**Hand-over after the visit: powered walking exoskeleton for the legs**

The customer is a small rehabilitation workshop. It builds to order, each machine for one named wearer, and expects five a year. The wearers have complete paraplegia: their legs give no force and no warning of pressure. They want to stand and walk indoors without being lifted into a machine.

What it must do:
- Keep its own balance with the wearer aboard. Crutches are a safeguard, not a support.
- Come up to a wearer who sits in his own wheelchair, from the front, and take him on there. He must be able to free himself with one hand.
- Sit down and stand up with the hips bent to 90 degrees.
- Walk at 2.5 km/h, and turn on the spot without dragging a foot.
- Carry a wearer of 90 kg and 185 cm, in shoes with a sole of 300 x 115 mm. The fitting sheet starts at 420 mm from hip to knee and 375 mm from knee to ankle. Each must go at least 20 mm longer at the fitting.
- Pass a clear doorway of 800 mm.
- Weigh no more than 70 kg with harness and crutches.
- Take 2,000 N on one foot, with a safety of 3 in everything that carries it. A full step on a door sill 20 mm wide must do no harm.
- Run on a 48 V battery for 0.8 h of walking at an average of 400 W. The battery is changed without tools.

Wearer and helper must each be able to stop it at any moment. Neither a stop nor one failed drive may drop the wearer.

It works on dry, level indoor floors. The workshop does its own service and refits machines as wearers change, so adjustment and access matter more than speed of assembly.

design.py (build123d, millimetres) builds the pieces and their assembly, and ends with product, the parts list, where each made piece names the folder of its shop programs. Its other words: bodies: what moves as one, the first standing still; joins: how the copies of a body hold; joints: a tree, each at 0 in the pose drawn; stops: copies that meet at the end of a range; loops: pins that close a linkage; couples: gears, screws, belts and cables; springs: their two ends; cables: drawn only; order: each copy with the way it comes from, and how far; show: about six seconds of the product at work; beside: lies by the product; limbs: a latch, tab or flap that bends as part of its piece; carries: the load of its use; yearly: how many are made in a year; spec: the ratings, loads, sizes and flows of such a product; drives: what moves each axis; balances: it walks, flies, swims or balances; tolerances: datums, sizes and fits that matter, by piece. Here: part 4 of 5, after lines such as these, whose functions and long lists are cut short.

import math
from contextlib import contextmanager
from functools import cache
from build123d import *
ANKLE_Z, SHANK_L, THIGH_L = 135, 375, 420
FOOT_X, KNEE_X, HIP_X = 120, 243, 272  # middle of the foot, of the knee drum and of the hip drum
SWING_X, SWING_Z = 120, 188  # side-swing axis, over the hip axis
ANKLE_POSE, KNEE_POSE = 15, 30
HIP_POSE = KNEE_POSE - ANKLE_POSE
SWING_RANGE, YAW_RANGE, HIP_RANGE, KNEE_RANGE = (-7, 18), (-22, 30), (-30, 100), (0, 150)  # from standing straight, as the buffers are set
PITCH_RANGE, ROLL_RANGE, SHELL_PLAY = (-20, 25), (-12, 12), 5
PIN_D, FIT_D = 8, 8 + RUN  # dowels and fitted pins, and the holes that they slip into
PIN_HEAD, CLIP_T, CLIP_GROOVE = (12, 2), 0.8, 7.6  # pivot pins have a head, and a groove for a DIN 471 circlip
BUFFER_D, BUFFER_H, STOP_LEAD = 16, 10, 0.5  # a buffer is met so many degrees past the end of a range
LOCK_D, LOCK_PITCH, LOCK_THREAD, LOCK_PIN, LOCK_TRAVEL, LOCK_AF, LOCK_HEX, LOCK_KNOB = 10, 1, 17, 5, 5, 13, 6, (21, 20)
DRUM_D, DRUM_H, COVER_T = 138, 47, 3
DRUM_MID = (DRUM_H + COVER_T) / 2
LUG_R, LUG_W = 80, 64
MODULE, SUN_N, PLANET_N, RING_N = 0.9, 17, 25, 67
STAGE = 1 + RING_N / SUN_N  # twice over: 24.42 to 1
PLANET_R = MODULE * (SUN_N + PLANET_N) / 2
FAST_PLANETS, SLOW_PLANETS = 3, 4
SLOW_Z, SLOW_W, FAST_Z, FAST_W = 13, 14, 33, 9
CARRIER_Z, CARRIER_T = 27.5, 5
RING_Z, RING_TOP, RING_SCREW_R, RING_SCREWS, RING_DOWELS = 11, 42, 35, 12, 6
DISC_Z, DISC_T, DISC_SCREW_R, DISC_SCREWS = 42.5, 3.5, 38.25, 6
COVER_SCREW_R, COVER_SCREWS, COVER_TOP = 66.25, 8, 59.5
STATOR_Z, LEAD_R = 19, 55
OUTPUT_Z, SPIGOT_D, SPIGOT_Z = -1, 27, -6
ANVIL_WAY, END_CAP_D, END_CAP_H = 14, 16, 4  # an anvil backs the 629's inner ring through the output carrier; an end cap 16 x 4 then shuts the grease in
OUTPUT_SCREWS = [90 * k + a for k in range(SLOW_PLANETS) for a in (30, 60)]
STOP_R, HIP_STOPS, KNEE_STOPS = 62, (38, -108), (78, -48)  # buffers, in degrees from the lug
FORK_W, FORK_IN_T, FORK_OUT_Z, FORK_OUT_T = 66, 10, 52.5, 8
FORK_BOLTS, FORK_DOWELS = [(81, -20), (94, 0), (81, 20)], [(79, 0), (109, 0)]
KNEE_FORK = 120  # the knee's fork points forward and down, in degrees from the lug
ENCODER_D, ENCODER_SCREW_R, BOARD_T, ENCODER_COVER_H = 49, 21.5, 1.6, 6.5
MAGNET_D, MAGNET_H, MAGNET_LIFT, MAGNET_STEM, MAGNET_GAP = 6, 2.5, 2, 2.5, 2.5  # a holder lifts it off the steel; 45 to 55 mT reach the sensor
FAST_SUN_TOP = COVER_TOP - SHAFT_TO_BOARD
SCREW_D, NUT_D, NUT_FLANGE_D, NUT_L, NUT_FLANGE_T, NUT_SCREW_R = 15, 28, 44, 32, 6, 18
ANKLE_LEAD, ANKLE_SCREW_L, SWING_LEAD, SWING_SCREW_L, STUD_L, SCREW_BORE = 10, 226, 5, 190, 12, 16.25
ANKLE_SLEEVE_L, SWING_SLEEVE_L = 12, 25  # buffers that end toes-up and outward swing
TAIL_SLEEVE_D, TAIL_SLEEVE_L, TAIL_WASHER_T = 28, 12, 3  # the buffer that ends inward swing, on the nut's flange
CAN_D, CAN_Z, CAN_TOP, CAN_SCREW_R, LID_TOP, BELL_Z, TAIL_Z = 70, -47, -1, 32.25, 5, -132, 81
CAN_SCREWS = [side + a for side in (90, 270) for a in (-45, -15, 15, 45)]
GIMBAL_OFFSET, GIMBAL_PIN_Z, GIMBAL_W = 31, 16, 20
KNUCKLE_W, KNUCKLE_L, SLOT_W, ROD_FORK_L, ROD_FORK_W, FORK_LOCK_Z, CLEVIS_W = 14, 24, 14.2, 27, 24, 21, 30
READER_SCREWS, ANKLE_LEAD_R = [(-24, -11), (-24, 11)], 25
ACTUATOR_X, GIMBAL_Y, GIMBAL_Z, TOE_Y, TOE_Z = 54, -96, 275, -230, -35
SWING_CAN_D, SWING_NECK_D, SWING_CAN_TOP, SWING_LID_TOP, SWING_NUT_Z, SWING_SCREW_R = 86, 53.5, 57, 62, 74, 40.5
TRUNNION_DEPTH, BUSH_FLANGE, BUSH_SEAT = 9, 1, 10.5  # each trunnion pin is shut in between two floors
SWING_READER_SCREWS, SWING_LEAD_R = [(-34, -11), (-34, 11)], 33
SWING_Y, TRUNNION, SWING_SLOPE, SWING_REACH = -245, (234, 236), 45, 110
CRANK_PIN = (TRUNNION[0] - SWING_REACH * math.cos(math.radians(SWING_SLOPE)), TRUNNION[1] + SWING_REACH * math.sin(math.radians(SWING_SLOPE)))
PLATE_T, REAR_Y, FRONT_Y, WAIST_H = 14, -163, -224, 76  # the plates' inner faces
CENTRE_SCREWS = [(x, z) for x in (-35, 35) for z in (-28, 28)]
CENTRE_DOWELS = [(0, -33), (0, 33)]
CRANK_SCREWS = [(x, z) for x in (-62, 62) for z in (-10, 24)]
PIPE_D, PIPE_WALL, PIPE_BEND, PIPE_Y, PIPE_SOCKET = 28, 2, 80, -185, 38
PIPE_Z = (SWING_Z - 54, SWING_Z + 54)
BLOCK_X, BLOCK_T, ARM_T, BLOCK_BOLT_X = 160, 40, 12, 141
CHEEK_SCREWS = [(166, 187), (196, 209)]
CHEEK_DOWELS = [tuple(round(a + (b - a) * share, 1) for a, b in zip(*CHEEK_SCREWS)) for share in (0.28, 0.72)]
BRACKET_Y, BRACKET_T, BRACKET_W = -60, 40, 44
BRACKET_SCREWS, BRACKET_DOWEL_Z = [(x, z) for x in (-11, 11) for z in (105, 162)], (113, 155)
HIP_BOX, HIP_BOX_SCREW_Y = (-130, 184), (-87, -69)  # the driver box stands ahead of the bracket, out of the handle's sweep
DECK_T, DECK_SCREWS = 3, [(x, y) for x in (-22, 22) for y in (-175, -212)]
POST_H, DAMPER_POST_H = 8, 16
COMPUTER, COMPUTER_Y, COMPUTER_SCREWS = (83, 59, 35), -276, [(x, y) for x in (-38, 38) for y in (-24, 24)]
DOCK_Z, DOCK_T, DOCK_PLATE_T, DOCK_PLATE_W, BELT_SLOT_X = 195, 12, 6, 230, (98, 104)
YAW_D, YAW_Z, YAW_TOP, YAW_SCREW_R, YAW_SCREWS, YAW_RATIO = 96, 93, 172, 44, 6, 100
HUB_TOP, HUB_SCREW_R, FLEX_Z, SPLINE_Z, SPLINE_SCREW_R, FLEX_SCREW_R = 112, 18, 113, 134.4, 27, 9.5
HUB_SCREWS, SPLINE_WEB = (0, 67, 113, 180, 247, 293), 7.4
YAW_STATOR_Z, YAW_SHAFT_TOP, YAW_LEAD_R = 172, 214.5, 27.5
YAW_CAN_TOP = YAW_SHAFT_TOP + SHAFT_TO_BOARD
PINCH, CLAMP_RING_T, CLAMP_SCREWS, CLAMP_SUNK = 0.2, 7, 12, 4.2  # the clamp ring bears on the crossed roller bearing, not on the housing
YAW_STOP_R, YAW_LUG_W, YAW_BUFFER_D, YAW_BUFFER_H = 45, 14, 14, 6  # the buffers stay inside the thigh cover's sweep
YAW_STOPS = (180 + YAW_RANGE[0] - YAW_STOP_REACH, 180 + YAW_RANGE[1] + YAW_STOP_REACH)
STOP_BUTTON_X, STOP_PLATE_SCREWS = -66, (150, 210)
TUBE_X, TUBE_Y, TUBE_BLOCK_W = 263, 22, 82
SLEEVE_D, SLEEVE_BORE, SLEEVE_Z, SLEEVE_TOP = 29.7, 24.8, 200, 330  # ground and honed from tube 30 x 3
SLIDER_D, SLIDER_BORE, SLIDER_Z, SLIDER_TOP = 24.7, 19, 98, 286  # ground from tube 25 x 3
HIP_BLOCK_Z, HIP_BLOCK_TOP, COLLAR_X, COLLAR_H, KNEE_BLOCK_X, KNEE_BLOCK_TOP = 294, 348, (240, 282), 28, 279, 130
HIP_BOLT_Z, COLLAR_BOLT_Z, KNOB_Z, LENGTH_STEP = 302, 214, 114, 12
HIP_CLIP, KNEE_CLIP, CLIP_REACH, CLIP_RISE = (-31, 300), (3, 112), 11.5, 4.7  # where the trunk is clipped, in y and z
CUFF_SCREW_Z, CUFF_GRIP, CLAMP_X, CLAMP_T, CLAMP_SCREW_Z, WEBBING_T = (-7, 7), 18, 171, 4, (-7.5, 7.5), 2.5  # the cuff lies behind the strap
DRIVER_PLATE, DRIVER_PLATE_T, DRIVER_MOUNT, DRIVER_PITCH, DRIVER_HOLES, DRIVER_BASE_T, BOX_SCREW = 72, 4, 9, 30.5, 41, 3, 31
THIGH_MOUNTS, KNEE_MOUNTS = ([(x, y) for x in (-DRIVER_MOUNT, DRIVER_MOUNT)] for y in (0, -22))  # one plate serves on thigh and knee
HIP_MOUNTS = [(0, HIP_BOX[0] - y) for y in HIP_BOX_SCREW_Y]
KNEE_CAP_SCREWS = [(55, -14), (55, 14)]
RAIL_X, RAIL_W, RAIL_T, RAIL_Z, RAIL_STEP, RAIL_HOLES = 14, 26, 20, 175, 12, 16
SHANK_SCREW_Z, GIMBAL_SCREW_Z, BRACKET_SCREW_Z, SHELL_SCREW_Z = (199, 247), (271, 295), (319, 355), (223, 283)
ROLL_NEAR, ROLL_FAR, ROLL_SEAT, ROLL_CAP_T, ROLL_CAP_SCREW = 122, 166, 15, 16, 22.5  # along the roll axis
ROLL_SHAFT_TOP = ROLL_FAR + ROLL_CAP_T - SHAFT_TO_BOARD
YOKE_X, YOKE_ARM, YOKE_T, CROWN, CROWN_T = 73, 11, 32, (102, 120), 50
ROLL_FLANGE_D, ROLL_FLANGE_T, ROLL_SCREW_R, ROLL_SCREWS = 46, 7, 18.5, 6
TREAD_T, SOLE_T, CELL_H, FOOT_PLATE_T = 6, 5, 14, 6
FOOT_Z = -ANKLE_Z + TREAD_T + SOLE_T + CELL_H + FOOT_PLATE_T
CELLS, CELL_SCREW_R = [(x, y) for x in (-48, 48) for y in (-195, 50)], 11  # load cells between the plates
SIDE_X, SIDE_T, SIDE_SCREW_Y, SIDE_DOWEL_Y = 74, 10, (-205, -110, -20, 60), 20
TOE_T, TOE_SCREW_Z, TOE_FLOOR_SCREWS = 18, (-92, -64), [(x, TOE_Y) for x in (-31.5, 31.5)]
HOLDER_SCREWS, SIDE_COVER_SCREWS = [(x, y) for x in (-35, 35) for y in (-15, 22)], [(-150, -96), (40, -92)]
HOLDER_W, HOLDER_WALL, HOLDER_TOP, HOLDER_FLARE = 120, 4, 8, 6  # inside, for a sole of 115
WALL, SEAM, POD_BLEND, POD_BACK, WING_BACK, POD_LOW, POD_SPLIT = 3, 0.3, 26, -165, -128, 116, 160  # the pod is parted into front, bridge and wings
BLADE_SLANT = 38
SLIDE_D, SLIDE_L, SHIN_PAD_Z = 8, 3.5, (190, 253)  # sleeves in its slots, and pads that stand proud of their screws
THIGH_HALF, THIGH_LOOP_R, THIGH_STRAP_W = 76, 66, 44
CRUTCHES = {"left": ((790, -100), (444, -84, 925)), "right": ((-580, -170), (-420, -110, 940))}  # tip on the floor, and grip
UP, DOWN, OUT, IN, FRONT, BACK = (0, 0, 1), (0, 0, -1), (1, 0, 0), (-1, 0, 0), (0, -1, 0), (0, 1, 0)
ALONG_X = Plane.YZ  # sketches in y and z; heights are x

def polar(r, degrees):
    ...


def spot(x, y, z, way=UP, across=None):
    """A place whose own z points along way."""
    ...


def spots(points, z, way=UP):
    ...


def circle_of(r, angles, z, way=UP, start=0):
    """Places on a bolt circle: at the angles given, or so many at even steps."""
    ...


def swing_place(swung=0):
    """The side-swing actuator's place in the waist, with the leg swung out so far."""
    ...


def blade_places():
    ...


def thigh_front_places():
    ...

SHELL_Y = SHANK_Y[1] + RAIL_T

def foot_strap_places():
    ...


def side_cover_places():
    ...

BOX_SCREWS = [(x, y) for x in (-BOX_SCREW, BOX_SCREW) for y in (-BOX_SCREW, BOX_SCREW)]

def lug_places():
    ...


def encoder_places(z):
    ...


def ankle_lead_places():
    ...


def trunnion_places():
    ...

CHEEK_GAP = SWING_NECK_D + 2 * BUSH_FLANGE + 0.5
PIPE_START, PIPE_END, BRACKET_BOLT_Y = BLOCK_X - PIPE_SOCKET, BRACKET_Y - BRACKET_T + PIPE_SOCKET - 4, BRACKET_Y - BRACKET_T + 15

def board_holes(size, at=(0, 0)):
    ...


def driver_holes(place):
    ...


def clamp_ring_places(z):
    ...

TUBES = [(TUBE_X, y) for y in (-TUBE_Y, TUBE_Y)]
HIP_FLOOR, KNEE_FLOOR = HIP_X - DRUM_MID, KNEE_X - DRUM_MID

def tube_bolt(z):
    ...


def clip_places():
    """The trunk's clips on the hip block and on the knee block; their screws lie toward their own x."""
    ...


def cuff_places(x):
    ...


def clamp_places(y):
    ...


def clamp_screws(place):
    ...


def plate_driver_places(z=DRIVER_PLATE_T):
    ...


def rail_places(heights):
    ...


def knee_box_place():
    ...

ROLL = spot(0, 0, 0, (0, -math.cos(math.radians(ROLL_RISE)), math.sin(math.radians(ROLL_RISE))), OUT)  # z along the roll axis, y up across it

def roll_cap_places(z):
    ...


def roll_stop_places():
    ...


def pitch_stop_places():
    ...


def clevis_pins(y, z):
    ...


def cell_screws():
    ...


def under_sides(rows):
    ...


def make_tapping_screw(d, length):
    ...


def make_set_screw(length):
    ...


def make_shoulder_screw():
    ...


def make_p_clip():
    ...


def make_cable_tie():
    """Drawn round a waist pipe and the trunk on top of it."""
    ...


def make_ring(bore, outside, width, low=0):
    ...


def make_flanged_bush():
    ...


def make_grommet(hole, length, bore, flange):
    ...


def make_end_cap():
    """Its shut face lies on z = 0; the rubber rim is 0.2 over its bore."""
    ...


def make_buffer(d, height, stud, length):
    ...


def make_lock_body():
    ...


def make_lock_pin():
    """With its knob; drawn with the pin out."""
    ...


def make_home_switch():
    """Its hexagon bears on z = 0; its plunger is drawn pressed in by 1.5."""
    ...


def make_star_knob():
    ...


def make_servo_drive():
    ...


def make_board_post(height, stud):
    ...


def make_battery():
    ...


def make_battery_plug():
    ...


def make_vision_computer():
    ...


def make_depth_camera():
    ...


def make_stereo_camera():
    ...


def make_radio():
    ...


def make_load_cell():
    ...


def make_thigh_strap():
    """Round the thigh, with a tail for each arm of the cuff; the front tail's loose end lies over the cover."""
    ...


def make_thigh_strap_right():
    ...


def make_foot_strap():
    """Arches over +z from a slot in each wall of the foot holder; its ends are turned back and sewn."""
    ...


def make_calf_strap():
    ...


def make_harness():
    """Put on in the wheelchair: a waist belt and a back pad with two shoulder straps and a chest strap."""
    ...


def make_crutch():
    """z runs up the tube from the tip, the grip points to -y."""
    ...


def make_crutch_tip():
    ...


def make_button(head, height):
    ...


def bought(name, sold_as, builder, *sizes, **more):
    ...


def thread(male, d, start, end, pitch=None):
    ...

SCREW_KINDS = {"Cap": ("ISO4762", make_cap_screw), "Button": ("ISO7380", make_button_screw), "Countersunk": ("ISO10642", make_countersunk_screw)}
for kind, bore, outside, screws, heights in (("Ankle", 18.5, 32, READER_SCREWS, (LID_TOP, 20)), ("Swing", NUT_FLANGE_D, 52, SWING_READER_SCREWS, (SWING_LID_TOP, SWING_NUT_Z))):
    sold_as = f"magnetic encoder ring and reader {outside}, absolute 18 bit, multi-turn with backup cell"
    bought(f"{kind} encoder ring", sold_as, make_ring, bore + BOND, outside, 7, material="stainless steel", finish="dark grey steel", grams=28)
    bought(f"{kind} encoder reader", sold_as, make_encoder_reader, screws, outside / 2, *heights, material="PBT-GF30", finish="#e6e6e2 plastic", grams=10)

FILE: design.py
bought("Slide sleeve", f"spacer sleeve 6.2 x {SLIDE_D} x {SLIDE_L}", make_ring, 6.2, SLIDE_D, SLIDE_L, material="steel", finish="zinc steel", grams=0.6)
bought("P-clip", "nylon P-clip 7 mm, 10 wide, M4, black", make_p_clip, material="PA6", finish="black plastic", grams=0.7, flexible=True)
bought("Cable tie", "cable tie 3.6 x 200, nylon, 180 N", make_cable_tie, material="PA66", finish="black plastic", grams=1, flexible=True)
for hole, length, bore, flange in ((4.5, 5, 3.6, 4.9), (6, 3, 3.6, 9), (6, 10, 3.6, 9), (8, 3, 5.6, 11)):
    bought(f"Grommet {hole}x{length}", f"cable grommet {hole} x {length}, bore {bore}", make_grommet, hole, length, bore, flange, material="rubber", finish="black rubber", grams=0.2)
bought("End cap", f"gearbox end cap {END_CAP_D} x {END_CAP_H}, NBR on a steel cup", make_end_cap, material="rubber NBR", finish="black rubber", grams=1.5)
for length in (5, 6):
    bought(f"Set screw M3x{length} with thread lock", f"ISO4026 M3x{length}", make_set_screw, length)
bought("Tapping screw 2.9x9.5", "TAPPING 2.9x9.5", make_tapping_screw, 2.9, 9.5, finish="blackened steel")
bought("Tapping screw 3.5x13", "TAPPING 3.5x13", make_tapping_screw, 3.5, 13, finish="blackened steel")
bought("Encoder magnet", f"neodymium encoder magnet {MAGNET_D} x {MAGNET_H}, N35H, magnetised across its diameter", make_ring, 0, MAGNET_D, MAGNET_H, material="neodymium", finish="nickel", grams=0.5)
bought("Trunnion bush", "flanged composite bush 8 x 10 x 9.5, flange 15", make_flanged_bush, material="steel with PTFE lining", finish="steel", grams=2.5)
bought("Crank bush", "wrapped composite bush 8 x 10 x 12", make_ring, PIN_D + 0.04, 10, 12, material="steel with PTFE lining", finish="steel", grams=2.5)
for name, d, length in (("Stop sleeve", 22, SWING_SLEEVE_L), ("Ankle stop sleeve", 22, ANKLE_SLEEVE_L), ("Tail stop sleeve", TAIL_SLEEVE_D, TAIL_SLEEVE_L)):
    bought(name, f"urethane buffer sleeve {SCREW_D} x {d} x {length}", make_ring, SCREW_D - 0.2, d, length, material="polyurethane rubber", finish="black rubber", grams=round(0.00095 * (d * d - SCREW_D ** 2) * length, 1))
for name, d, height, stud, length, grams in (("Stop buffer", BUFFER_D, BUFFER_H, 8, 6, 11), ("Yaw buffer", YAW_BUFFER_D, YAW_BUFFER_H, 6, 6, 5)):
    bought(name, f"urethane buffer {d} x {height} on a steel core, stud M{stud} x {length}, 10.9", make_buffer, d, height, stud, length, material="polyurethane", finish="black plastic", grams=grams,
           threads=[thread(True, stud, (0, 0, 0), (0, 0, -length))])
for name, more, grams in (("Battery lock", "", 10), ("Dock lock", " and a contact that is closed while the pin is out", 14)):
    sold_as = f"index plunger M{LOCK_D}x{LOCK_PITCH}, pin {LOCK_PIN}, travel {LOCK_TRAVEL}, with rest position{more}"
    bought(f"{name} body", sold_as, make_lock_body, material="zinc steel", finish="zinc steel", grams=grams, threads=[thread(True, LOCK_D, (0, 0, -1), (0, 0, -LOCK_THREAD), LOCK_PITCH)])
    bought(f"{name} pin", sold_as, make_lock_pin, material="steel pin, blackened, with a pa6 knob", finish="black plastic", grams=10)
bought("Home switch", "plunger limit switch M8 with lead, make contact, closes after 0.5 of its 2.5 travel, 24 V 20 mA", make_home_switch, material="stainless steel", finish="stainless steel", grams=12,
       threads=[thread(True, 8, (0, 0, 0), (0, 0, 2 - DOCK_T))])
SHANK_THREAD = [thread(True, 6, (0, 0, -80), (0, 0, -91))]
bought("Length pin", "shoulder screw 8 x 80, M6, ISO 7379, 12.9", make_shoulder_screw, material="alloy steel 12.9", finish="blackened steel", grams=39, threads=SHANK_THREAD)
bought("Lock knob", "star knob 32 on a steel shoulder screw 8 x 80, M6", make_star_knob, material="alloy steel 12.9, nylon knob", finish="black plastic", grams=50, threads=SHANK_THREAD)
bought("Servo drive", "servo drive 48 V, 50 A peak, CAN, safe torque off, safe stop input, ready output, 47 x 30 x 16", make_servo_drive, material="FR4 on an aluminium base", finish="#1f7a45 plastic", grams=38)
for name, height, stud in (("Board post", POST_H, DECK_T), ("Damper post", DAMPER_POST_H, DRIVER_BASE_T + DECK_T)):
    bought(name, f"hexagon standoff M3 x {height}, male and female", make_board_post, height, stud, material="brass", finish="nickel", grams=round(0.18 * height, 1),
           threads=[thread(True, 3, (0, 0, 0), (0, 0, -stud)), thread(False, 3, (0, 0, height), (0, 0, height - 6.5))])
bought("Battery", "lithium-ion battery pack 48 V, 400 Wh, 140 A, with protection board, thermistor, on/off button and charging socket", make_battery, material="cells in an ABS case", finish="black plastic", grams=4000)
bought("Battery plug", "blind-mate battery plug, 60 V 60 A, with two leads of 6 mm2", make_battery_plug, material="PA66", finish="black plastic", grams=25)
bought("Vision computer", "vision computer, 9 to 60 V, 10 W, two USB 3 ports and a serial port, 83 x 59 x 35", make_vision_computer, material="aluminium", finish="black anodised aluminium", grams=190,
       threads=[thread(False, 3, (x, y, 0), (x, y, 6)) for x, y in COMPUTER_SCREWS])
CAMERA_THREADS = [thread(False, 3, (x, 0, 0), (x, 0, 5)) for x in (-DRIVER_HOLES / 2, DRIVER_HOLES / 2)]
bought("Depth camera", "depth camera with three lenses, USB 3, 5 V 3 W", make_depth_camera, material="aluminium", finish="dark grey paint", grams=90, threads=CAMERA_THREADS)
bought("Stereo camera", "stereo camera, USB 3, 5 V 2 W", make_stereo_camera, material="aluminium", finish="aluminium", grams=110, threads=CAMERA_THREADS)
bought("Radio", "wireless link and emergency stop receiver with a relay that opens on stop or loss of signal, 5 V 1 W, self-adhesive", make_radio, material="ABS", finish="#26272a plastic", grams=55)
bought("Load cell", "pancake load cell 32 x 14, 10 kN, with amplifier and CAN", make_load_cell, material="stainless steel", finish="stainless steel", grams=50,
       threads=[thread(False, 6, (0, 0, CELL_H), (0, 0, CELL_H - 9)), *(thread(False, 4, (x, 0, 0), (x, 0, 8)) for x in (-CELL_SCREW_R, CELL_SCREW_R))])
WEBBING = {"material": "fabric webbing and foam", "finish": "black fabric"}
bought("Thigh strap", "padded thigh strap 44 wide with buckle, left", make_thigh_strap, **WEBBING, grams=110)
bought("Thigh strap right", "padded thigh strap 44 wide with buckle, right", make_thigh_strap_right, **WEBBING, grams=110)
bought("Calf strap", "hook and loop strap 38 wide", make_calf_strap, **WEBBING, grams=25)
bought("Foot strap", "padded foot strap 25 wide with ratchet buckle", make_foot_strap, **WEBBING, grams=20)
bought("Harness", "padded shoulder harness with buckles at waist, chest and shoulders", make_harness, **WEBBING, grams=650)
bought("Crutch", "telescopic forearm crutch", make_crutch, material="aluminium", finish="black paint", grams=520)
bought("Crutch tip", "crutch ferrule 19", make_crutch_tip, material="rubber", finish="black rubber", grams=60)
BARREL = [thread(True, 16, (0, 0, 0), (0, 0, -12), 1)]
bought("Stop button", "wireless emergency stop button 16 mm, with its own cell", make_button, 30, 16, material="PC", finish="#c0281e plastic", grams=24, threads=BARREL)
bought("Wired stop button", "emergency stop button 16 mm, latching, break contact, 3 A", make_button, 30, 16, material="PC", finish="#c0281e plastic", grams=20, threads=BARREL)
bought("Step button", "push button 16 mm, hand control", make_button, 22, 8, material="PC", finish="black plastic", grams=12, threads=BARREL)


# ---------------------------------------------------------------- Putting it together
# Every place is worked out for the left side; HAND mirrors it for the right.
FOOT = Pos(0, 0, ANKLE_Z)
SHANK = FOOT * Rot(ANKLE_POSE, 0, 0)
THIGH = SHANK * Pos(0, 0, SHANK_L) * Rot(-KNEE_POSE, 0, 0)
WAIST = THIGH * Pos(0, 0, THIGH_L) * Rot(HIP_POSE, 0, 0)
HAND, SIDES = [1], {1: "left", -1: "right"}
PLACES, BODIES, JOINS, JOINTS, STOPS, COUPLES, LOOPS, DRIVES, CABLES, ORDER = {}, {"waist": []}, [], [], [], [], [], [], [], [[]]


def sided(name):
    return name if name in ("waist", "battery", "dock latch", "dock lock", "harness") else f"{SIDES[HAND[0]]} {name}"


def handed(name):
    return name if HAND[0] > 0 else f"{name} right"


def world(v):
    return [round(HAND[0] * v.X, 7), round(v.Y, 7), round(v.Z, 7)]


def point(place, *at):
    return world((place * Pos(*at or (0, 0, 0))).position)


def direction(place, way):
    return world((place * Pos(*way)).position - place.position)


def copy_of(name, body, place, flip="y"):
    """Adds a copy. On the right side it is turned over about its own plane of symmetry, flip."""
    x_dir, z_dir = (Vector(direction(place, way)) * (HAND[0] if flip == axis else 1) for axis, way in (("x", OUT), ("z", UP)))
    PLACES.setdefault(name, []).append(Location(Plane(point(place), x_dir, z_dir)))
    BODIES.setdefault(sided(body), []).append(copy := f"{name}-{len(PLACES[name])}")
    return copy


def step(copies, place, way, travel):
    ORDER[-1].append({"put": copies, "from": direction(place, way), "travel": travel})


def put(name, body, place, way=UP, travel=70, flip="y", **joins):
    step([copy := copy_of(name, body, place, flip)], place, way, travel)
    for kind, other in joins.items():
        join(copy, other, kind)
    return copy


def put_all(name, body, places, travel, way=UP, flip="y"):
    step(copies := [copy_of(name, body, place, flip) for place in places], places[0], way, travel)
    return copies


def join(a, b, kind="press"):
    JOINS.append([a, b, kind])


def screws(kind, d, length, body, frame, places, sunk=0, locked=False):
    """Short grips and screws through nylon are set with thread lock."""
    name = f"{kind} screw M{d}x{length}" + " with thread lock" * (locked or kind == "Button")
    bought(name, f"{SCREW_KINDS[kind][0]} M{d}x{length}", SCREW_KINDS[kind][1], d, length, finish="blackened steel")
    return put_all(name, body, [frame * place for place in places], length + sunk + 2)


def press_in(name, body, frame, places, holder, travel=20):
    for pin in put_all(name, body, [frame * place for place in places], travel):
        join(pin, holder)


def under(places, depth):
    return [place * Pos(0, 0, -depth) for place in places]


def bearing(code, inner_body, outer_body, place, way, shaft=None, housing=None, travel=40):
    rings = [copy_of(f"Bearing {code} {ring} ring", body, place) for ring, body in (("inner", inner_body), ("outer", outer_body))]
    step(rings, place, way, travel)
    for ring, other in zip(rings, (shaft, housing)):
        if other:
            join(ring, other)
    return rings


def stator(kind, body, place, housing, way=UP):
    parts = [copy_of(f"{kind} motor {part}", body, place) for part in ("stator", "windings")]
    step(parts, place, way, 70)
    join(parts[0], housing, "glue")
    return parts[0]


@contextmanager
def aside(name, place, way, travel=120):
    """What is put inside is built on the bench, and goes on as one."""
    ORDER.append([])
    yield
    steps = ORDER.pop()
    ORDER[-1].append({"group": sided(name), "steps": steps})
    step([f"@{sided(name)}"], place, way, travel)


def hinge(name, on, moves, place, way=UP, limits=None, pose=0, **more):
    """Limits count from standing straight; both legs turn the same way for the same number."""
    axis = [HAND[0] * v for v in direction(place, way)]
    JOINTS.append({"name": sided(name), "type": "hinge", "on": sided(on), "moves": sided(moves), "at": point(place), "axis": axis, **({"range": [v - pose for v in limits]} if limits else {}), **more})


def stop(joint, at, buffer, other):
    STOPS.append({"joint": sided(joint), "at": at, "between": [buffer, other]})


def stops(joint, limits, pose, buffers, other):
    for limit, hand, buffer in zip(limits, (-1, 1), buffers):
        stop(joint, limit - pose + hand * STOP_LEAD, buffer, other)


def pivot_pin(grip, body, place, holder):
    """Pressed in as far as its head, which bears at place, and kept by a circlip."""
    pin = put(f"Pivot pin 8x{grip}", body, place, travel=grip + 6, press=holder)
    put("Circlip 8", body, place * Pos(0, 0, -grip - 0.15 - CLIP_T), DOWN, 5, snap=pin)


def couple(follows, leads, ratio, between, **more):
    COUPLES.append({"follows": sided(follows), "drive": sided(leads), "ratio": ratio, "between": between, **more})


def drive(joint, by, rated, peak, rpm, **more):
    DRIVES.append({"joint": sided(joint), "by": by, "rated": rated, "peak": peak, "speed": 6 * rpm, **more})


def encoder_magnet(body, place, shaft):
    holder = put("Magnet holder", body, place, travel=10, glue=shaft)
    put("Encoder magnet", body, place * Pos(0, 0, MAGNET_LIFT), travel=10, glue=holder)

def encoder(body, place, z):
    put("Encoder board", body, place * Pos(0, 0, z), travel=15)
    put("Encoder cover", body, place * Pos(0, 0, z + BOARD_T), travel=15)
    screws("Cap", 2.5, 12, body, place, encoder_places(z + BOARD_T + ENCODER_COVER_H), locked=True)


def planets(joint, stage, carrier, frame, carrier_turn, sun_turn, count, z, pins):
    """A stage's planets on their pins, each turned to mesh."""
    wheels = []
    for k in range(count):
        at, body = carrier_turn + 360 * k / count, f"{joint} {stage} planet {k + 1}"
        place = frame * Pos(*polar(PLANET_R, at), z) * Rot(0, 0, at + 180 + 180 / PLANET_N + (at - sun_turn) * SUN_N / PLANET_N)
        with aside(body, frame, UP, 50):
            wheels.append(put(f"{stage.capitalize()} planet", body, place))
            put(f"Needle bearing {pins}", body, place * Pos(0, 0, 2 * (pins == PIN_D)), travel=20, press=wheels[-1])
        hinge(body, carrier, body, place, AXIS_WAY[joint])
    return wheels


AXIS_WAY = {"hip": DOWN, "knee": UP}  # along the drum's axis: flexion counts positive


def drum_drive(joint, fixed, turning, frame, fork_turn, buffer_angles):
    """Motor and two planetary stages in one drum. The drum is on the body fixed, the output on turning."""
    rotor, carrier = f"{joint} rotor", f"{joint} carrier"
    output, middle, fast = (frame * Rot(0, 0, fork_turn * STAGE ** k) for k in range(3))
    drum = put("Drum", fixed, frame)
    inner, _ = bearing("6810", turning, fixed, frame * Pos(0, 0, 4), UP, housing=drum, travel=60)
    with aside(f"{joint} output", frame, UP):
        shaft = put("Output carrier", turning, output, press=inner)
        press_in("Pin 8x28", turning, output, circle_of(PLANET_R, 2, OUTPUT_Z, start=90), shaft, 35)
        press_in("Pin 8x35", turning, output, circle_of(PLANET_R, 2, OUTPUT_Z - 7), shaft, 40)
        sun_ring, _ = bearing("629", carrier, turning, frame * Pos(0, 0, 4.5), UP)
    _, hub_ring = bearing("6815", fixed, rotor, frame * Pos(0, 0, 4.5), UP, shaft=drum, travel=60)
    press_in("Pin 3x12", fixed, frame, circle_of(RING_SCREW_R, RING_DOWELS, RING_Z - 6), drum, 50)
    ring = put("Ring gear", fixed, frame)
    screws("Cap", 3, 12, fixed, frame, circle_of(RING_SCREW_R, RING_SCREWS, 3.2, DOWN, 15), locked=True)
    slow = planets(joint, "slow", turning, frame, fork_turn, fork_turn * STAGE, SLOW_PLANETS, SLOW_Z, PIN_D)
    with aside(carrier, frame, UP):
        plate = put("Fast carrier", carrier, middle)
        slow_sun = put("Slow sun", carrier, middle, DOWN, press=plate)
        quick = planets(joint, "fast", carrier, frame, fork_turn * STAGE, fork_turn * STAGE ** 2, FAST_PLANETS, FAST_Z, 5)
        press_in("Planet pin", carrier, middle, circle_of(PLANET_R, FAST_PLANETS, CARRIER_Z), plate, 25)
    join(sun_ring, slow_sun)  # pressed against an anvil that reaches the inner ring through the output carrier
    with aside(rotor, frame, UP):
        hub = put("Rotor hub", rotor, fast, press=hub_ring)
        magnets = put("Drum motor rotor", rotor, fast * Pos(0, 0, STATOR_Z), glue=hub)
        disc = put("Rotor disc", rotor, fast)
        screws("Countersunk", 3, 10, rotor, fast, circle_of(DISC_SCREW_R, DISC_SCREWS, DISC_Z + DISC_T))
        fast_sun = put("Fast sun", rotor, fast, press=disc)
        bearing("MR105", rotor, carrier, frame * Pos(0, 0, FAST_Z - 8.5), DOWN, shaft=fast_sun)  # pressed on by its inner rings; it slides into the slow sun
        encoder_magnet(rotor, fast * Pos(0, 0, FAST_SUN_TOP), fast_sun)
    coils = stator("Drum", fixed, frame * Pos(0, 0, STATOR_Z), drum)
    top_ring = bearing("6805", rotor, fixed, frame * Pos(0, 0, DRUM_H), UP, shaft=disc)[1]
    cover = put("Drum cover", fixed, frame, press=top_ring)
    screws("Button", 3, 8, fixed, frame, circle_of(COVER_SCREW_R, COVER_SCREWS, DRUM_H + COVER_T, start=22.5))
    put("Grommet 8x3", fixed, frame * Pos(LEAD_R, 0, DRUM_H + COVER_T), travel=8, press=cover)
    encoder(fixed, frame, COVER_TOP)
    buffers = put_all("Stop buffer", fixed, [frame * p for p in circle_of(STOP_R, buffer_angles, 0, DOWN)], 12)
    join(put("Pin 8x12", fixed, frame * spot(LUG_R - 6, 0, DRUM_MID, OUT), travel=15), drum)
    fork_ring = bearing("6810", fixed, turning, frame * Pos(0, 0, FORK_OUT_Z), UP, shaft=cover)[1]
    put("End cap", turning, output * Pos(0, 0, SPIGOT_Z), DOWN, 10, press=shaft)
    put("Output spacer", turning, output, DOWN, 20)
    with aside(f"{joint} output plate", output, DOWN, 30):
        plate = put(f"{joint.capitalize()} output plate", turning, output)
        pin, low = ("Pin 8x24", 7) if joint == "knee" else ("Pin 8x18", 0)  # at the knee they reach into the bracket too
        press_in(pin, turning, output, spots(FORK_DOWELS, OUTPUT_Z - FORK_IN_T - low), plate, 30)
    screws("Cap", 5, 20, turning, output, circle_of(PLANET_R, OUTPUT_SCREWS, OUTPUT_Z - FORK_IN_T, DOWN))
    stops(joint, *((HIP_RANGE, HIP_POSE, buffers[::-1]) if joint == "hip" else (KNEE_RANGE, KNEE_POSE, buffers)), plate)
    for body in (rotor, carrier):
        hinge(body, fixed, body, frame, AXIS_WAY[joint])
    for k, wheel in enumerate(slow):
        couple(f"{joint} slow planet {k + 1}", joint, -RING_N / PLANET_N, [wheel, ring], planet=True)
    couple(carrier, joint, STAGE, [slow_sun, slow[0]], planet=True)
    for k, wheel in enumerate(quick):
        couple(f"{joint} fast planet {k + 1}", carrier, -RING_N / PLANET_N, [wheel, ring], planet=True)
    couple(rotor, carrier, STAGE, [fast_sun, quick[0]], planet=True)
    drive(joint, [coils, magnets], 105, 200, 80)
    return fork_ring


def fork_plate(joint, body, frame, ring):
    with aside(f"{joint} fork plate", frame, UP, 30):
        plate = put("Fork plate", body, frame, press=ring)
        press_in("Pin 8x12", body, frame, spots(FORK_DOWELS, FORK_OUT_Z - 6), plate)


def screw_and_nut(kind, name, frame, fork_z, fork_turn, nut_place, lead, length):
    """The nut goes on the rotor, then the screw is wound through it and takes its fork; what is screwed on its tail keeps it in the nut."""
    nut = put(f"{kind} ball nut", f"{name} rotor", frame * nut_place)
    screws("Cap", 3, 8, f"{name} rotor", frame * nut_place, circle_of(NUT_SCREW_R, 4, NUT_FLANGE_T - 3, start=45))
    rod = put(f"{kind} ball screw", f"{name} rod", frame * Pos(0, 0, fork_z + ROD_FORK_L), DOWN, 260)
    put("Stop sleeve" if kind == "Swing" else "Ankle stop sleeve", f"{name} rod", frame * Pos(0, 0, fork_z + ROD_FORK_L), DOWN, 45, press=rod)
    eye, end = frame * Pos(0, 0, fork_z) * Rot(0, 0, fork_turn), frame * Pos(0, 0, fork_z + ROD_FORK_L + length)
    fork = put("Rod fork", f"{name} rod", eye, DOWN, 25)
    put("Set screw M3x6 with thread lock", f"{name} rod", eye * spot(11, 0, FORK_LOCK_Z, OUT), travel=10)
    if kind == "Swing":
        put("Tail stop sleeve", f"{name} rod", end * Pos(0, 0, -TAIL_SLEEVE_L), travel=30, press=rod)
        put("Tail washer", f"{name} rod", end, travel=20)
        screws("Button", 8, 12, f"{name} rod", end, [Pos(0, 0, TAIL_WASHER_T)])
    else:  # a bearing slides in the rotor's bore, and takes the offset gimbal's moment off the nut
        put("Shim 5", f"{name} rod", end, travel=55)
        bearing("625", f"{name} rod", f"{name} rod", end * Pos(0, 0, 0.5), UP, travel=55)
        screws("Button", 5, 16, f"{name} rod", end, [Pos(0, 0, 5.5)], 45)
    hinge(f"{name} rotor", f"{name} can", f"{name} rotor", frame)
    couple(f"{name} rotor", f"{name} rod.slide" if kind == "Ankle" else f"{name} rod", -HAND[0] * 360 / lead, [nut, rod], unit=True)
    return fork


def slide(name, frame, kind, limits):
    JOINTS.append({"name": sided(f"{name} rod"), "type": kind, "on": sided(f"{name} can"), "moves": sided(f"{name} rod"), "at": point(frame), "axis": direction(frame, UP), "range": limits})


def ankle_frame(x):
    """The actuator's place between the gimbal on the shank and the pin at the toe, and that pin's z in it."""
    top, toe = (SHANK * Pos(x, GIMBAL_Y, GIMBAL_Z)).position, (FOOT * Pos(x, TOE_Y, TOE_Z)).position
    span = (top - toe).length
    lean, length = math.atan2(top.Y - toe.Y, top.Z - toe.Z) - math.asin(GIMBAL_OFFSET / span), math.sqrt(span ** 2 - GIMBAL_OFFSET ** 2)
    below = length - GIMBAL_PIN_Z - KNUCKLE_L
    return spot(*toe, (0, math.sin(lean), math.cos(lean)), (0, math.cos(lean), -math.sin(lean))) * Pos(0, 0, below), -below


def ankle_actuator(name, x):
    frame, toe_z = ankle_frame(x)
    can_body, rotor, rod = (f"{name} {part}" for part in ("can", "rotor", "rod"))
    fork_z, gimbal = toe_z + KNUCKLE_L, frame * Pos(GIMBAL_OFFSET, 0, GIMBAL_PIN_Z)
    with aside(f"{name} actuator", FOOT, FRONT, 120):
        can = put("Ankle can", can_body, frame)
        coils = stator("Ankle", can_body, frame * Pos(0, 0, -31), can)
        low_ring, _ = bearing("6805", rotor, can_body, frame * Pos(0, 0, CAN_Z + 1), DOWN, housing=can)
        shaft = put("Ankle shaft", rotor, frame, DOWN, 130, press=low_ring)
        magnets = put("Ankle motor rotor", rotor, frame * Pos(0, 0, -31), travel=110, glue=shaft)
        with aside(f"{name} lid", frame, UP, 80):
            lid = put("Ankle lid", can_body, frame)
            put("Knuckle", f"{name} gimbal", gimbal, travel=30)
            pivot_pin(GIMBAL_W, can_body, gimbal * spot(GIMBAL_W / 2, 0, 0, OUT), lid)
        screws("Cap", 2.5, 12, can_body, frame, circle_of(CAN_SCREW_R, CAN_SCREWS, LID_TOP))
        press_in("Grommet 6x10", can_body, frame, ankle_lead_places(), lid, 14)
        bearing("6804", rotor, can_body, frame * Pos(0, 0, LID_TOP - 7), UP, shaft, lid, 80)
        put("Lock nut M20", rotor, frame * Pos(0, 0, LID_TOP))
        put("Ankle encoder ring", rotor, frame * Pos(0, 0, LID_TOP + 6), glue=shaft)
        put("Ankle encoder reader", can_body, frame)
        screws("Cap", 2.5, 12, can_body, frame, spots(READER_SCREWS, LID_TOP + 6))
        fork = screw_and_nut("Ankle", name, frame, fork_z, 0, spot(0, 0, BELL_Z, DOWN), ANKLE_LEAD, ANKLE_SCREW_L)
        put("Knuckle", f"{name} toe knuckle", frame * Pos(0, 0, fork_z) * Rot(180, 0, 0), travel=25)
        pivot_pin(ROD_FORK_W, rod, frame * spot(-ROD_FORK_W / 2, 0, fork_z, IN), fork)
    hinge(f"{name} gimbal", "shank", f"{name} gimbal", SHANK * Pos(x, GIMBAL_Y, GIMBAL_Z), OUT)
    hinge(can_body, f"{name} gimbal", can_body, gimbal, OUT)
    slide(name, frame, "turn-slide", [-129, 41])
    hinge(f"{name} toe knuckle", rod, f"{name} toe knuckle", frame * Pos(0, 0, fork_z), OUT)
    for ear in (-KNUCKLE_W / 2, KNUCKLE_W / 2):  # the toe pin bears in both ears
        LOOPS.append({"between": [sided(f"{name} toe knuckle"), sided("foot")], "at": point(FOOT, x + ear, TOE_Y, TOE_Z), "axis": list(OUT)})
    return [coils, magnets]


SWING = WAIST * swing_place()


def swing_actuator():
    frame, can_body, rotor = SWING, "swing can", "swing rotor"
    with aside("swing actuator", WAIST, FRONT, 100):
        can = put("Swing can", can_body, frame)
        for place in under(trunnion_places(), TRUNNION_DEPTH):
            put("Pin 8x20", can_body, frame * place, travel=25, press=can)
        put("Grommet 6x3", can_body, frame * spot(-SWING_LEAD_R, 0, 14, DOWN), travel=8, press=can)
        coils = stator("Swing", can_body, frame * Pos(0, 0, 24), can)
        with aside(rotor, frame, UP):
            shaft = put("Swing rotor shaft", rotor, frame)
            put("Swing encoder ring", rotor, frame * Pos(0, 0, SWING_LID_TOP + 3), glue=shaft)
            _, top_ring = bearing("7808", rotor, can_body, frame * Pos(0, 0, SWING_LID_TOP - 7), DOWN, shaft, travel=90)
            put("Swing lid", can_body, frame, DOWN, 90, press=top_ring)
            magnets = put("Swing motor rotor", rotor, frame * Pos(0, 0, 24), DOWN, 80, glue=shaft)
        screws("Cap", 2.5, 10, can_body, frame, circle_of(SWING_SCREW_R, 6, SWING_LID_TOP, start=30))
        bearing("7805", rotor, can_body, frame * Pos(0, 0, -12), DOWN, shaft, can)
        put("Lock nut M25", rotor, frame * spot(0, 0, -12, DOWN), travel=20)
        put("Swing encoder reader", can_body, frame)
        screws("Cap", 2.5, 12, can_body, frame, spots(SWING_READER_SCREWS, SWING_LID_TOP + 6))
        fork = screw_and_nut("Swing", "swing", frame, -SWING_REACH, 90, Pos(0, 0, SWING_NUT_Z), SWING_LEAD, SWING_SCREW_L)
    hinge(can_body, "hip link", can_body, frame, BACK)
    slide("swing", frame, "slide", [-15, 39])
    LOOPS.append({"between": [sided("swing rod"), "waist"], "at": point(frame, 0, 0, -SWING_REACH), "axis": list(BACK)})
    stop("side swing", SWING_RANGE[0] - STOP_LEAD, numbered("Tail stop sleeve")[-1], numbered("Swing ball nut")[-1])
    stop("side swing", SWING_RANGE[1] + STOP_LEAD, numbered("Stop sleeve")[-1], shaft)
    drive("side swing", [coils, magnets], 150, 250, 22)
    return fork


def bolt_through(body, frame, place, grip, length):
    screws("Cap", 6, length, body, frame, [place])
    put("Nut M6", body, frame * place * spot(0, 0, -grip, DOWN), travel=15)


def pin_through(name, z):
    """A fitted pin across both of the thigh's tubes."""
    put(name, "thigh", THIGH * tube_bolt(z)[0], travel=100)
    put("Washer M6", "thigh", THIGH * spot(TUBE_X, TUBE_BLOCK_W / 2, z, BACK), travel=15)
    put("Nut M6", "thigh", THIGH * spot(TUBE_X, TUBE_BLOCK_W / 2 + 1.6, z, BACK), travel=15)


def driver_plate(body, place, count, mounts, boxed=True, name="Driver plate"):
    put(name, body, place, travel=20, flip="x")
    screws("Countersunk", 4, 10, body, place, spots(mounts, DRIVER_PLATE_T))
    servo_drives(body, place, plate_driver_places()[:count])
    if boxed:
        put("Driver box", body, place * Pos(0, 0, DRIVER_PLATE_T), travel=30)
        screws("Cap", 3, 8, body, place, spots(BOX_SCREWS, DRIVER_PLATE_T + 5), locked=True)


def servo_drives(body, frame, places):
    """Each with its damper board, which shorts the motor whenever the drive does not run it."""
    posts = [hole * Pos(0, 0, DRIVER_BASE_T) for place in places for hole in driver_holes(place)]
    for place in places:
        put("Servo drive", body, frame * place, travel=25)
    put_all("Damper post", body, [frame * post for post in posts], 20)
    for place in places:
        put("Damper board", body, frame * place * Pos(0, 0, DRIVER_BASE_T + DAMPER_POST_H), travel=15)
    screws("Button", 3, 6, body, frame, under(posts, -DAMPER_POST_H - BOARD_T))


YAW = WAIST * spot(HIP_X, 0, 0, UP, FRONT)
SWING_BLOCK = WAIST * spot(SWING_X, REAR_Y - 2, SWING_Z, FRONT)


def hip_link():
    """Swing block, pipes and hip bracket, with the side-swing actuator and the housing of the rotation unit."""
    body, bracket = "hip link", WAIST * Pos(HIP_X, 0, 0)
    with aside(body, WAIST, FRONT, 400):
        block = put(handed("Swing block"), body, SWING_BLOCK, flip="x")
        shaft = put("Swing shaft", body, SWING_BLOCK * Pos(0, 0, -2), travel=90, press=block)
        eye, cheek_place = Pos(TRUNNION[0] - SWING_X, TRUNNION[1] - SWING_Z), SWING_BLOCK * Pos(0, 0, BLOCK_T + ARM_T)
        put("Trunnion bush", body, cheek_place * eye, travel=15, press=block)
        press_in("Pin 5x14", body, cheek_place, spots([(x - SWING_X, z - SWING_Z) for x, z in CHEEK_DOWELS], -7), block)
        fork = swing_actuator()
        with aside("swing cheek", cheek_place, UP):
            cheek = put(handed("Swing cheek"), body, cheek_place, flip="x")
            put("Trunnion bush", body, cheek_place * eye * spot(0, 0, CHEEK_GAP, DOWN), travel=15, press=cheek)
        screws("Cap", 8, 70, body, cheek_place, spots([(x - SWING_X, z - SWING_Z) for x, z in CHEEK_SCREWS], CHEEK_GAP + 2))
        pipes = []  # set in their sockets with epoxy, on a jig, so that the cross bolts leave no play
        for z in PIPE_Z:
            pipes.append(put("Waist pipe", body, WAIST * Pos(0, 0, z), OUT, 60, "z", glue=block))
            bolt_through(body, WAIST, spot(BLOCK_BOLT_X, REAR_Y - 2, z, BACK), BLOCK_T, 50)
        sockets = put("Hip bracket", body, bracket, BACK, flip="x")
        for pipe, z in zip(pipes, PIPE_Z):
            join(pipe, sockets, "glue")
            bolt_through(body, bracket, spot(BRACKET_W / 2, BRACKET_BOLT_Y, z, OUT), BRACKET_W, 55)
        with aside("rotation housing", WAIST, BACK):
            housing = put("Yaw housing", body, YAW)
            press_in("Pin 8x12", body, YAW, [spot(-BRACKET_Y - 6, 0, z, OUT) for z in BRACKET_DOWEL_Z], housing)
            with aside("rotation hub", YAW, DOWN):
                hub = put("Yaw hub", "hip", YAW)
                bearing("RB5013", "hip", body, YAW * Pos(0, 0, YAW_Z), DOWN, hub, housing)
            put(handed("Yaw clamp ring"), body, YAW, DOWN, 20, "x")
            screws("Cap", 4, 12, body, YAW, clamp_ring_places(YAW_Z - CLAMP_RING_T + CLAMP_SUNK), CLAMP_SUNK, locked=True)
            put_all("Yaw buffer", body, [YAW * p for p in circle_of(YAW_STOP_R, YAW_STOPS, YAW_Z - CLAMP_RING_T, DOWN)], 12)
        screws("Cap", 8, 30, body, bracket, [spot(x, BRACKET_Y - 17, z, FRONT) for x, z in BRACKET_SCREWS], BRACKET_T - 17)
        driver_plate(body, bracket * spot(BRACKET_W / 2, *HIP_BOX, OUT, UP), 2, HIP_MOUNTS, name="Hip driver plate")
        tie = copy_of("Cable tie", body, WAIST * Pos(HIP_X - PIPE_BEND, PIPE_Y + PIPE_BEND, PIPE_Z[0]) * Rot(0, 0, 16) * spot(0, -PIPE_BEND, 0, OUT), "z")
        ORDER[-1].append({"put": [tie], "in_place": "tied"})
        join(tie, pipes[0], "tie")
    hinge("side swing", "waist", body, SWING_BLOCK, UP, SWING_RANGE)
    return shaft, fork


def rotation_drive():
    body, rotor, spline = "hip link", "rotation rotor", YAW * Pos(0, 0, SPLINE_Z)
    screws("Cap", 5, 25, "hip", YAW, circle_of(HUB_SCREW_R, HUB_SCREWS, HUB_TOP - 5.5))
    cup = put("Strain wave flexspline", "hip", spline, travel=80)
    screws("Cap", 5, 12, "hip", YAW, circle_of(FLEX_SCREW_R, 6, FLEX_Z + 3.6, start=30))
    put("Strain wave circular spline", body, spline)
    screws("Cap", 3, 12, body, spline, circle_of(SPLINE_SCREW_R, 12, 6.5))
    with aside("rotation motor", YAW, UP):
        can = put("Yaw can", body, YAW)
        put("Grommet 4.5x5", body, YAW * Pos(YAW_LEAD_R, 0, 193), travel=8, press=can)
        coils = stator("Yaw", body, YAW * Pos(0, 0, YAW_STATOR_Z), can, DOWN)
        with aside(rotor, YAW, DOWN):
            shaft = put("Yaw shaft", rotor, YAW)
            magnets = put("Yaw motor rotor", rotor, YAW * Pos(0, 0, YAW_STATOR_Z), glue=shaft)
            bearing("6901", rotor, body, YAW * Pos(0, 0, 188), UP, shaft, can)
            encoder_magnet(rotor, YAW * Pos(0, 0, YAW_SHAFT_TOP), shaft)
            plug = put("Strain wave wave generator", rotor, spline, DOWN, 20)
            put("Set screw M3x5 with thread lock", rotor, spline * spot(9, 0, 8.8, OUT), travel=8)
        bearing("6901", rotor, body, YAW * Pos(0, 0, 204), UP, shaft, can)
        put("Lock nut M12", rotor, YAW * Pos(0, 0, 210), travel=15)
        encoder(body, YAW, YAW_CAN_TOP)
    longer = STOP_PLATE_SCREWS * (HAND[0] > 0)
    screws("Cap", 4, 12, body, YAW, circle_of(YAW_SCREW_R, [a for a in range(30, 360, 360 // YAW_SCREWS) if a not in longer], YAW_TOP + 5))
    if longer:  # the wired stop, for the wearer or a helper
        put("Stop plate", body, YAW * Pos(0, 0, YAW_TOP + 5), IN, 40)
        screws("Cap", 4, 16, body, YAW, circle_of(YAW_SCREW_R, longer, YAW_TOP + 5 + DECK_T))
        put("Wired stop button", body, YAW * Pos(STOP_BUTTON_X, 0, YAW_TOP + 5 + DECK_T), travel=25)
    hinge("hip rotation", body, "hip", YAW, UP, YAW_RANGE)
    stops("hip rotation", YAW_RANGE, 0, numbered("Yaw buffer")[1 - HAND[0]:], numbered("Yaw foot")[-1])
    hinge(rotor, body, rotor, YAW)
    couple(rotor, "hip rotation", -YAW_RATIO, [plug, cup], unit=True)
    drive("hip rotation", [coils, magnets], 24, 70, 30)  # 0.35 and 1 N m, 100 to 1, at 70 %


LOWER_FOOT, LOWER_SHANK = FOOT * Pos(FOOT_X, 0, 0), SHANK * Pos(FOOT_X, 0, 0)
ANKLE = LOWER_SHANK * ROLL
HIP_DRUM, KNEE_DRUM = WAIST * spot(HIP_FLOOR, 0, 0, OUT, UP), THIGH * spot(KNEE_FLOOR, 0, 0, OUT, UP)
HIP_TURN, KNEE_TURN = 180 - HIP_POSE, KNEE_FORK + KNEE_POSE


def foot():
    body, plate_z = "foot", FOOT_Z - FOOT_PLATE_T
    yoke = put("Yoke", "yoke", ANKLE, flip="x")
    shaft = put("Roll shaft", "yoke", ANKLE, DOWN, 90, press=yoke)
    screws("Cap", 4, 20, "yoke", ANKLE, circle_of(ROLL_SCREW_R, ROLL_SCREWS, CROWN[1] - 4.5), locked=True)
    pitch_buffers = [put("Stop buffer", "yoke", ANKLE * place, travel=12) for place in pitch_stop_places()]
    put_all("Stop buffer", "yoke", [ANKLE * place for place in roll_stop_places()], 12)
    encoder_magnet("yoke", ANKLE * Pos(0, 0, ROLL_SHAFT_TOP), shaft)
    for hand, buffer in zip((1, -1), pitch_buffers):
        pin = put("Pitch pin", "yoke", LOWER_FOOT * spot(hand * YOKE_X, 0, 0, (hand, 0, 0)), travel=20, press=yoke)
        _, ring = bearing("6001", "yoke", body, LOWER_FOOT * spot(hand * SIDE_X, 0, 0, (hand, 0, 0)), UP, pin, travel=20)
        side = put("Side plate" if hand == HAND[0] else "Side plate right", body, LOWER_FOOT * spot(hand * SIDE_X, 0, 0, (hand, 0, 0), (0, hand, 0)), travel=25, flip="x", press=ring)
        press_in("Pin 5x14", body, LOWER_FOOT, [spot(hand * (SIDE_X + SIDE_T / 2), SIDE_DOWEL_Y, FOOT_Z + 8, DOWN)], side)
        stop("ankle pitch", PITCH_RANGE[0] - ANKLE_POSE - STOP_LEAD, buffer, side)
    bridge = put("Toe bridge", body, LOWER_FOOT, FRONT, 40, "x")
    for hand in (1, -1):
        screws("Cap", 5, 16, body, LOWER_FOOT, [spot(hand * (SIDE_X + SIDE_T - 5.2), TOE_Y, z, (hand, 0, 0)) for z in TOE_SCREW_Z])
    with aside("foot plate", LOWER_FOOT, DOWN, 170):
        put("Foot plate", body, LOWER_FOOT * Pos(0, 0, plate_z), flip="x")
        put_all("Load cell", body, [LOWER_FOOT * p for p in spots(CELLS, plate_z - CELL_H)], 20, DOWN)
        screws("Countersunk", 6, 12, body, LOWER_FOOT, spots(CELLS, FOOT_Z))
        holder = put("Foot holder", body, LOWER_FOOT, flip="x")
        screws("Countersunk", 4, 10, body, LOWER_FOOT, spots(HOLDER_SCREWS, FOOT_Z + HOLDER_WALL), locked=True)
        for place in foot_strap_places():
            ORDER[-1].append({"put": [strap := copy_of("Foot strap", body, LOWER_FOOT * place, "x")], "in_place": "threaded"})
            join(strap, holder, "sew")
    screws("Cap", 5, 16, body, LOWER_FOOT, spots(under_sides(SIDE_SCREW_Y) + TOE_FLOOR_SCREWS, plate_z, DOWN))
    sole = put("Sole plate", body, LOWER_FOOT * Pos(0, 0, TREAD_T - ANKLE_Z), DOWN, 20, "x")
    screws("Countersunk", 4, 10, body, LOWER_FOOT, spots(cell_screws(), TREAD_T - ANKLE_Z, DOWN))
    put("Tread", body, LOWER_FOOT * Pos(0, 0, -ANKLE_Z), DOWN, 20, "x", glue=sole)
    put(handed("Foot cover"), body, LOWER_FOOT, OUT, 25, "x")
    screws("Cap", 4, 12, body, LOWER_FOOT, under(side_cover_places(), -4), locked=True)
    return shaft, bridge


def lower_leg():
    body = "shank"
    shaft, bridge = foot()
    put("Roll shield", "yoke", ANKLE)
    _, near = bearing("32005", "yoke", body, ANKLE * spot(0, 0, ROLL_NEAR + ROLL_SEAT, DOWN), DOWN, shaft, travel=70)
    shank = put("Shank", body, ANKLE, flip="x", press=near)
    bearing("32005", "yoke", body, ANKLE * Pos(0, 0, ROLL_FAR - ROLL_SEAT), UP, shaft, shank)
    put("Lock nut M25", "yoke", ANKLE * Pos(0, 0, ROLL_FAR), travel=20)
    put("Roll cap", body, ANKLE * Pos(0, 0, ROLL_FAR), travel=25)
    screws("Cap", 3, 16, body, ANKLE, roll_cap_places(ROLL_FAR + ROLL_CAP_T - 6.5))
    encoder(body, ANKLE * Rot(0, 0, 90), ROLL_FAR + ROLL_CAP_T)
    put_all("Shank rail", body, [LOWER_SHANK * spot(x, SHELL_Y, 0, FRONT) for x in (-RAIL_X, RAIL_X)], 25, DOWN, "x")
    screws("Cap", 6, 20, body, LOWER_SHANK, under(rail_places(SHANK_SCREW_Z), 7))
    bar = put("Gimbal bar", body, LOWER_SHANK, FRONT, 30, "x")
    screws("Cap", 6, 20, body, LOWER_SHANK, under(rail_places(GIMBAL_SCREW_Z), 7))
    put(handed("Knee bracket"), body, LOWER_SHANK, FRONT, 70, "x")
    screws("Cap", 6, 20, body, LOWER_SHANK, under(rail_places(BRACKET_SCREW_Z), 7))
    motors = []
    for name, hand in (("outer ankle", 1), ("inner ankle", -1)):
        motors.append(ankle_actuator(name, FOOT_X + hand * ACTUATOR_X))
        for frame, y, z, on, holder in ((LOWER_SHANK, GIMBAL_Y, GIMBAL_Z, body, bar), (LOWER_FOOT, TOE_Y, TOE_Z, "foot", bridge)):
            pivot_pin(CLEVIS_W, on, frame * clevis_pins(y, z)[hand < 0], holder)
    driver_plate(body, LOWER_SHANK * knee_box_place(), 2, KNEE_MOUNTS)
    shell = put("Shin shell", "shin shell", LOWER_SHANK, BACK, 30, "x")
    slots = [spot(x, SHELL_Y, z, BACK) for x in (-RAIL_X, RAIL_X) for z in SHELL_SCREW_Z]
    put_all("Slide sleeve", body, [LOWER_SHANK * place for place in slots], 10)
    put_all("Washer M6", body, [LOWER_SHANK * place for place in under(slots, -SLIDE_L)], 10)
    screws("Button", 6, 16, body, LOWER_SHANK, under(slots, -SLIDE_L - 1.6))
    for z in SHIN_PAD_Z:
        put("Shin pad", "shin shell", LOWER_SHANK * spot(0, SHELL_Y + WALL, z, BACK), travel=20, flip="x", glue=shell)
    put("Calf strap", "shin shell", LOWER_SHANK, BACK, 90, "x", glue=shell)  # it opens: only its hook tape is glued to the shell
    JOINTS.append({"name": sided("shin shell"), "type": "slide", "on": sided(body), "moves": sided("shin shell"), "at": point(LOWER_SHANK, 0, SHELL_Y, SHELL_SCREW_Z[0]), "axis": list(OUT),
                   "range": [-SHELL_PLAY, SHELL_PLAY], "holds_by": "load"})
    hinge("ankle roll", body, "yoke", ANKLE, UP, ROLL_RANGE)
    stops("ankle roll", ROLL_RANGE, 0, numbered("Stop buffer")[:-3:-1], shank)
    hinge("ankle pitch", "yoke", "foot", LOWER_FOOT, IN, PITCH_RANGE, ANKLE_POSE)
    stop("ankle pitch", PITCH_RANGE[1] - ANKLE_POSE + STOP_LEAD, numbered("Ankle stop sleeve")[-1], numbered("Ankle ball nut")[-1])
    drive("ankle pitch", motors[0], 130, 170, 50, **{"with": sided("ankle roll")})
    drive("ankle roll", motors[1], 30, 70, 8, **{"with": sided("ankle pitch")})

def leg():
    body = "thigh"
    with aside("leg", WAIST, DOWN, 150):
        fork, hip_fork = KNEE_DRUM * Rot(0, 0, KNEE_TURN), HIP_DRUM * Rot(0, 0, HIP_TURN)
        ring = drum_drive("knee", body, "shank", KNEE_DRUM, KNEE_TURN, KNEE_STOPS)
        put("Knee spacer", "shank", fork)
        fork_plate("knee", "shank", fork, ring)
        put("Knee block", body, THIGH, flip="y")
        screws("Cap", 6, 20, body, KNEE_DRUM, under(lug_places(), -9))
        put_all("Thigh slider", body, [THIGH * p for p in spots(TUBES, SLIDER_Z)], 50)
        pin_through("Lock knob", KNOB_Z)
        sleeves = put_all("Thigh sleeve", body, [THIGH * p for p in spots(TUBES, SLEEVE_Z)], 100)
        collar = put("Thigh collar", body, THIGH, travel=150)
        pin_through("Length pin", COLLAR_BOLT_Z)
        put("Thigh cuff", body, THIGH, IN, 30)
        screws("Cap", 6, 30, body, THIGH, cuff_places(COLLAR_X[0] - CUFF_GRIP), 40)
        for holder in (collar, put("Hip block", body, THIGH)):  # set with retaining compound
            for sleeve in sleeves:
                join(sleeve, holder, "glue")
        bolt_through(body, THIGH, tube_bolt(HIP_BOLT_Z)[0], TUBE_BLOCK_W, 90)
        driver_plate(body, THIGH * spot(COLLAR_X[1], 0, COLLAR_BOLT_Z, OUT, UP), 1, THIGH_MOUNTS, boxed=False)
        with aside("hip drive", THIGH, IN):
            ring = drum_drive("hip", "hip", body, HIP_DRUM, HIP_TURN, HIP_STOPS)
            put("Yaw foot", "hip", YAW, travel=30)
            screws("Cap", 6, 16, "hip", HIP_DRUM, under(lug_places(), 7 - YAW_Z + LUG_R))
        fork_plate("hip", body, hip_fork, ring)
        put(handed("Handle"), body, THIGH * Location(ALONG_X), travel=30, flip="x")
        screws("Cap", 8, 80, body, hip_fork, spots(FORK_BOLTS, FORK_OUT_Z + FORK_OUT_T + 8.5))
        put_all("P-clip", body, [THIGH * place for place in clip_places()], 15)
        screws("Button", 4, 8, body, THIGH, [place * Pos(CLIP_REACH, 0, 2.4) for place in clip_places()])
        with aside("lower leg", SHANK, IN, 150):
            lower_leg()
        screws("Cap", 8, 90, "shank", fork, spots(FORK_BOLTS, FORK_OUT_Z + FORK_OUT_T))
        put(handed("Knee cap"), "shank", fork, travel=40, flip="x")
        screws("Cap", 4, 12, "shank", fork, spots(KNEE_CAP_SCREWS, FORK_OUT_Z + FORK_OUT_T + 4), locked=True)
        put(handed("Thigh front"), body, THIGH, FRONT, 90, "x")
        screws("Cap", 4, 12, body, THIGH, under(thigh_front_places(), -4), locked=True)
        put(handed("Thigh blade"), body, THIGH * Rot(0, -BLADE_SLANT, 0), Rot(0, BLADE_SLANT, 0).x_axis.direction, 80, "x")
        screws("Cap", 4, 12, body, THIGH, under(blade_places(), -4), locked=True)
    hinge("hip", "hip", body, HIP_DRUM, AXIS_WAY["hip"], HIP_RANGE, HIP_POSE)
    hinge("knee", body, "shank", KNEE_DRUM, AXIS_WAY["knee"], KNEE_RANGE, KNEE_POSE)
    rotation_drive()
    ORDER[-1].append({"put": [copy_of(handed("Thigh strap"), body, THIGH, "x")], "in_place": "opened"})
    for place in clamp_places(THIGH_HALF + WEBBING_T):
        put("Clamp bar", body, THIGH * place, travel=15)
        screws("Countersunk", 5, 16, body, THIGH, clamp_screws(place * Pos(0, 0, CLAMP_T)), locked=True)


def crutch_frame(side):
    (x, y), grip = CRUTCHES[side]
    up = (Vector(grip) + Vector(0, 60, 0) - Vector(x, y, 0)).normalized()
    return spot(x, y, 18 * math.sqrt(1 - up.Z ** 2), tuple(up), tuple(Vector(BACK).cross(up)))


def waist():
    body, rear, front = "waist", WAIST * spot(0, REAR_Y, SWING_Z, BACK, IN), WAIST * spot(0, FRONT_Y, SWING_Z, FRONT)
    block = put("Waist block", body, WAIST * spot(0, REAR_Y, SWING_Z, FRONT))
    for face in (rear, front):
        press_in("Pin 5x14", body, face, spots(CENTRE_DOWELS, -7), block)
    plates = [put("Waist plate", body, rear, travel=20)]
    screws("Cap", 6, 20, body, rear, spots(CENTRE_SCREWS, PLATE_T - 6.5))
    forks, rings = {}, []
    for HAND[0] in SIDES:
        inner, _ = bearing("NJ1005", "hip link", body, WAIST * spot(SWING_X, REAR_Y, SWING_Z, BACK), DOWN, housing=plates[0])
        shaft, forks[HAND[0]] = hip_link()
        join(inner, shaft)
        rings.append(bearing("NJ1005", "hip link", body, WAIST * spot(SWING_X, FRONT_Y, SWING_Z, FRONT), UP, shaft)[1])
    HAND[0] = 1
    plates.append(put("Waist plate", body, front, travel=90))
    for ring in rings:
        join(ring, plates[1])
    screws("Cap", 6, 20, body, front, spots(CENTRE_SCREWS, PLATE_T - 6.5))
    with aside("crank bar", WAIST, UP, 200):
        bar = put("Crank bar", body, front * Pos(0, 0, PLATE_T))
        for bush in put_all("Crank bush", body, [WAIST * spot(hand * CRANK_PIN[0], SWING_Y + 6, CRANK_PIN[1], FRONT) for hand in SIDES], 20):
            join(bush, bar)
    screws("Cap", 8, 25, body, front, spots(CRANK_SCREWS, 2 * PLATE_T))
    for HAND[0] in SIDES:
        pivot_pin(ROD_FORK_W, "swing rod", WAIST * spot(CRANK_PIN[0], SWING_Y - ROD_FORK_W / 2, CRANK_PIN[1], FRONT), forks[HAND[0]])
        leg()
    HAND[0] = 1


CRUTCH_SCREWS = []


def circuit_board(name, size, at, z):
    put_all("Board post", "waist", [WAIST * p for p in spots(board_holes(size, at), z)], 10)
    put(name, "waist", WAIST * Pos(*at, z + POST_H), travel=20)
    screws("Cap", 3, 6, "waist", WAIST, spots(board_holes(size, at), z + POST_H + BOARD_T))


def free_slide(name, place, way, limits, **more):
    JOINTS.append({"name": name, "type": "slide", "on": "waist", "moves": name, "at": point(place), "axis": list(way), "range": limits, **more})


def index_plunger(name, place):
    """Its own spring keeps the pin out; drawn back and turned, it stays back."""
    step(parts := [copy_of(f"{name} body", "waist", place), copy_of(f"{name} pin", name.lower(), place)], place, UP, LOCK_THREAD + LOCK_TRAVEL + 2)
    free_slide(sided(name.lower()), place, direction(place, UP), [0, LOCK_TRAVEL])
    return parts[1]


DOCK = WAIST * spot(0, REAR_Y + PLATE_T, DOCK_Z, BACK)
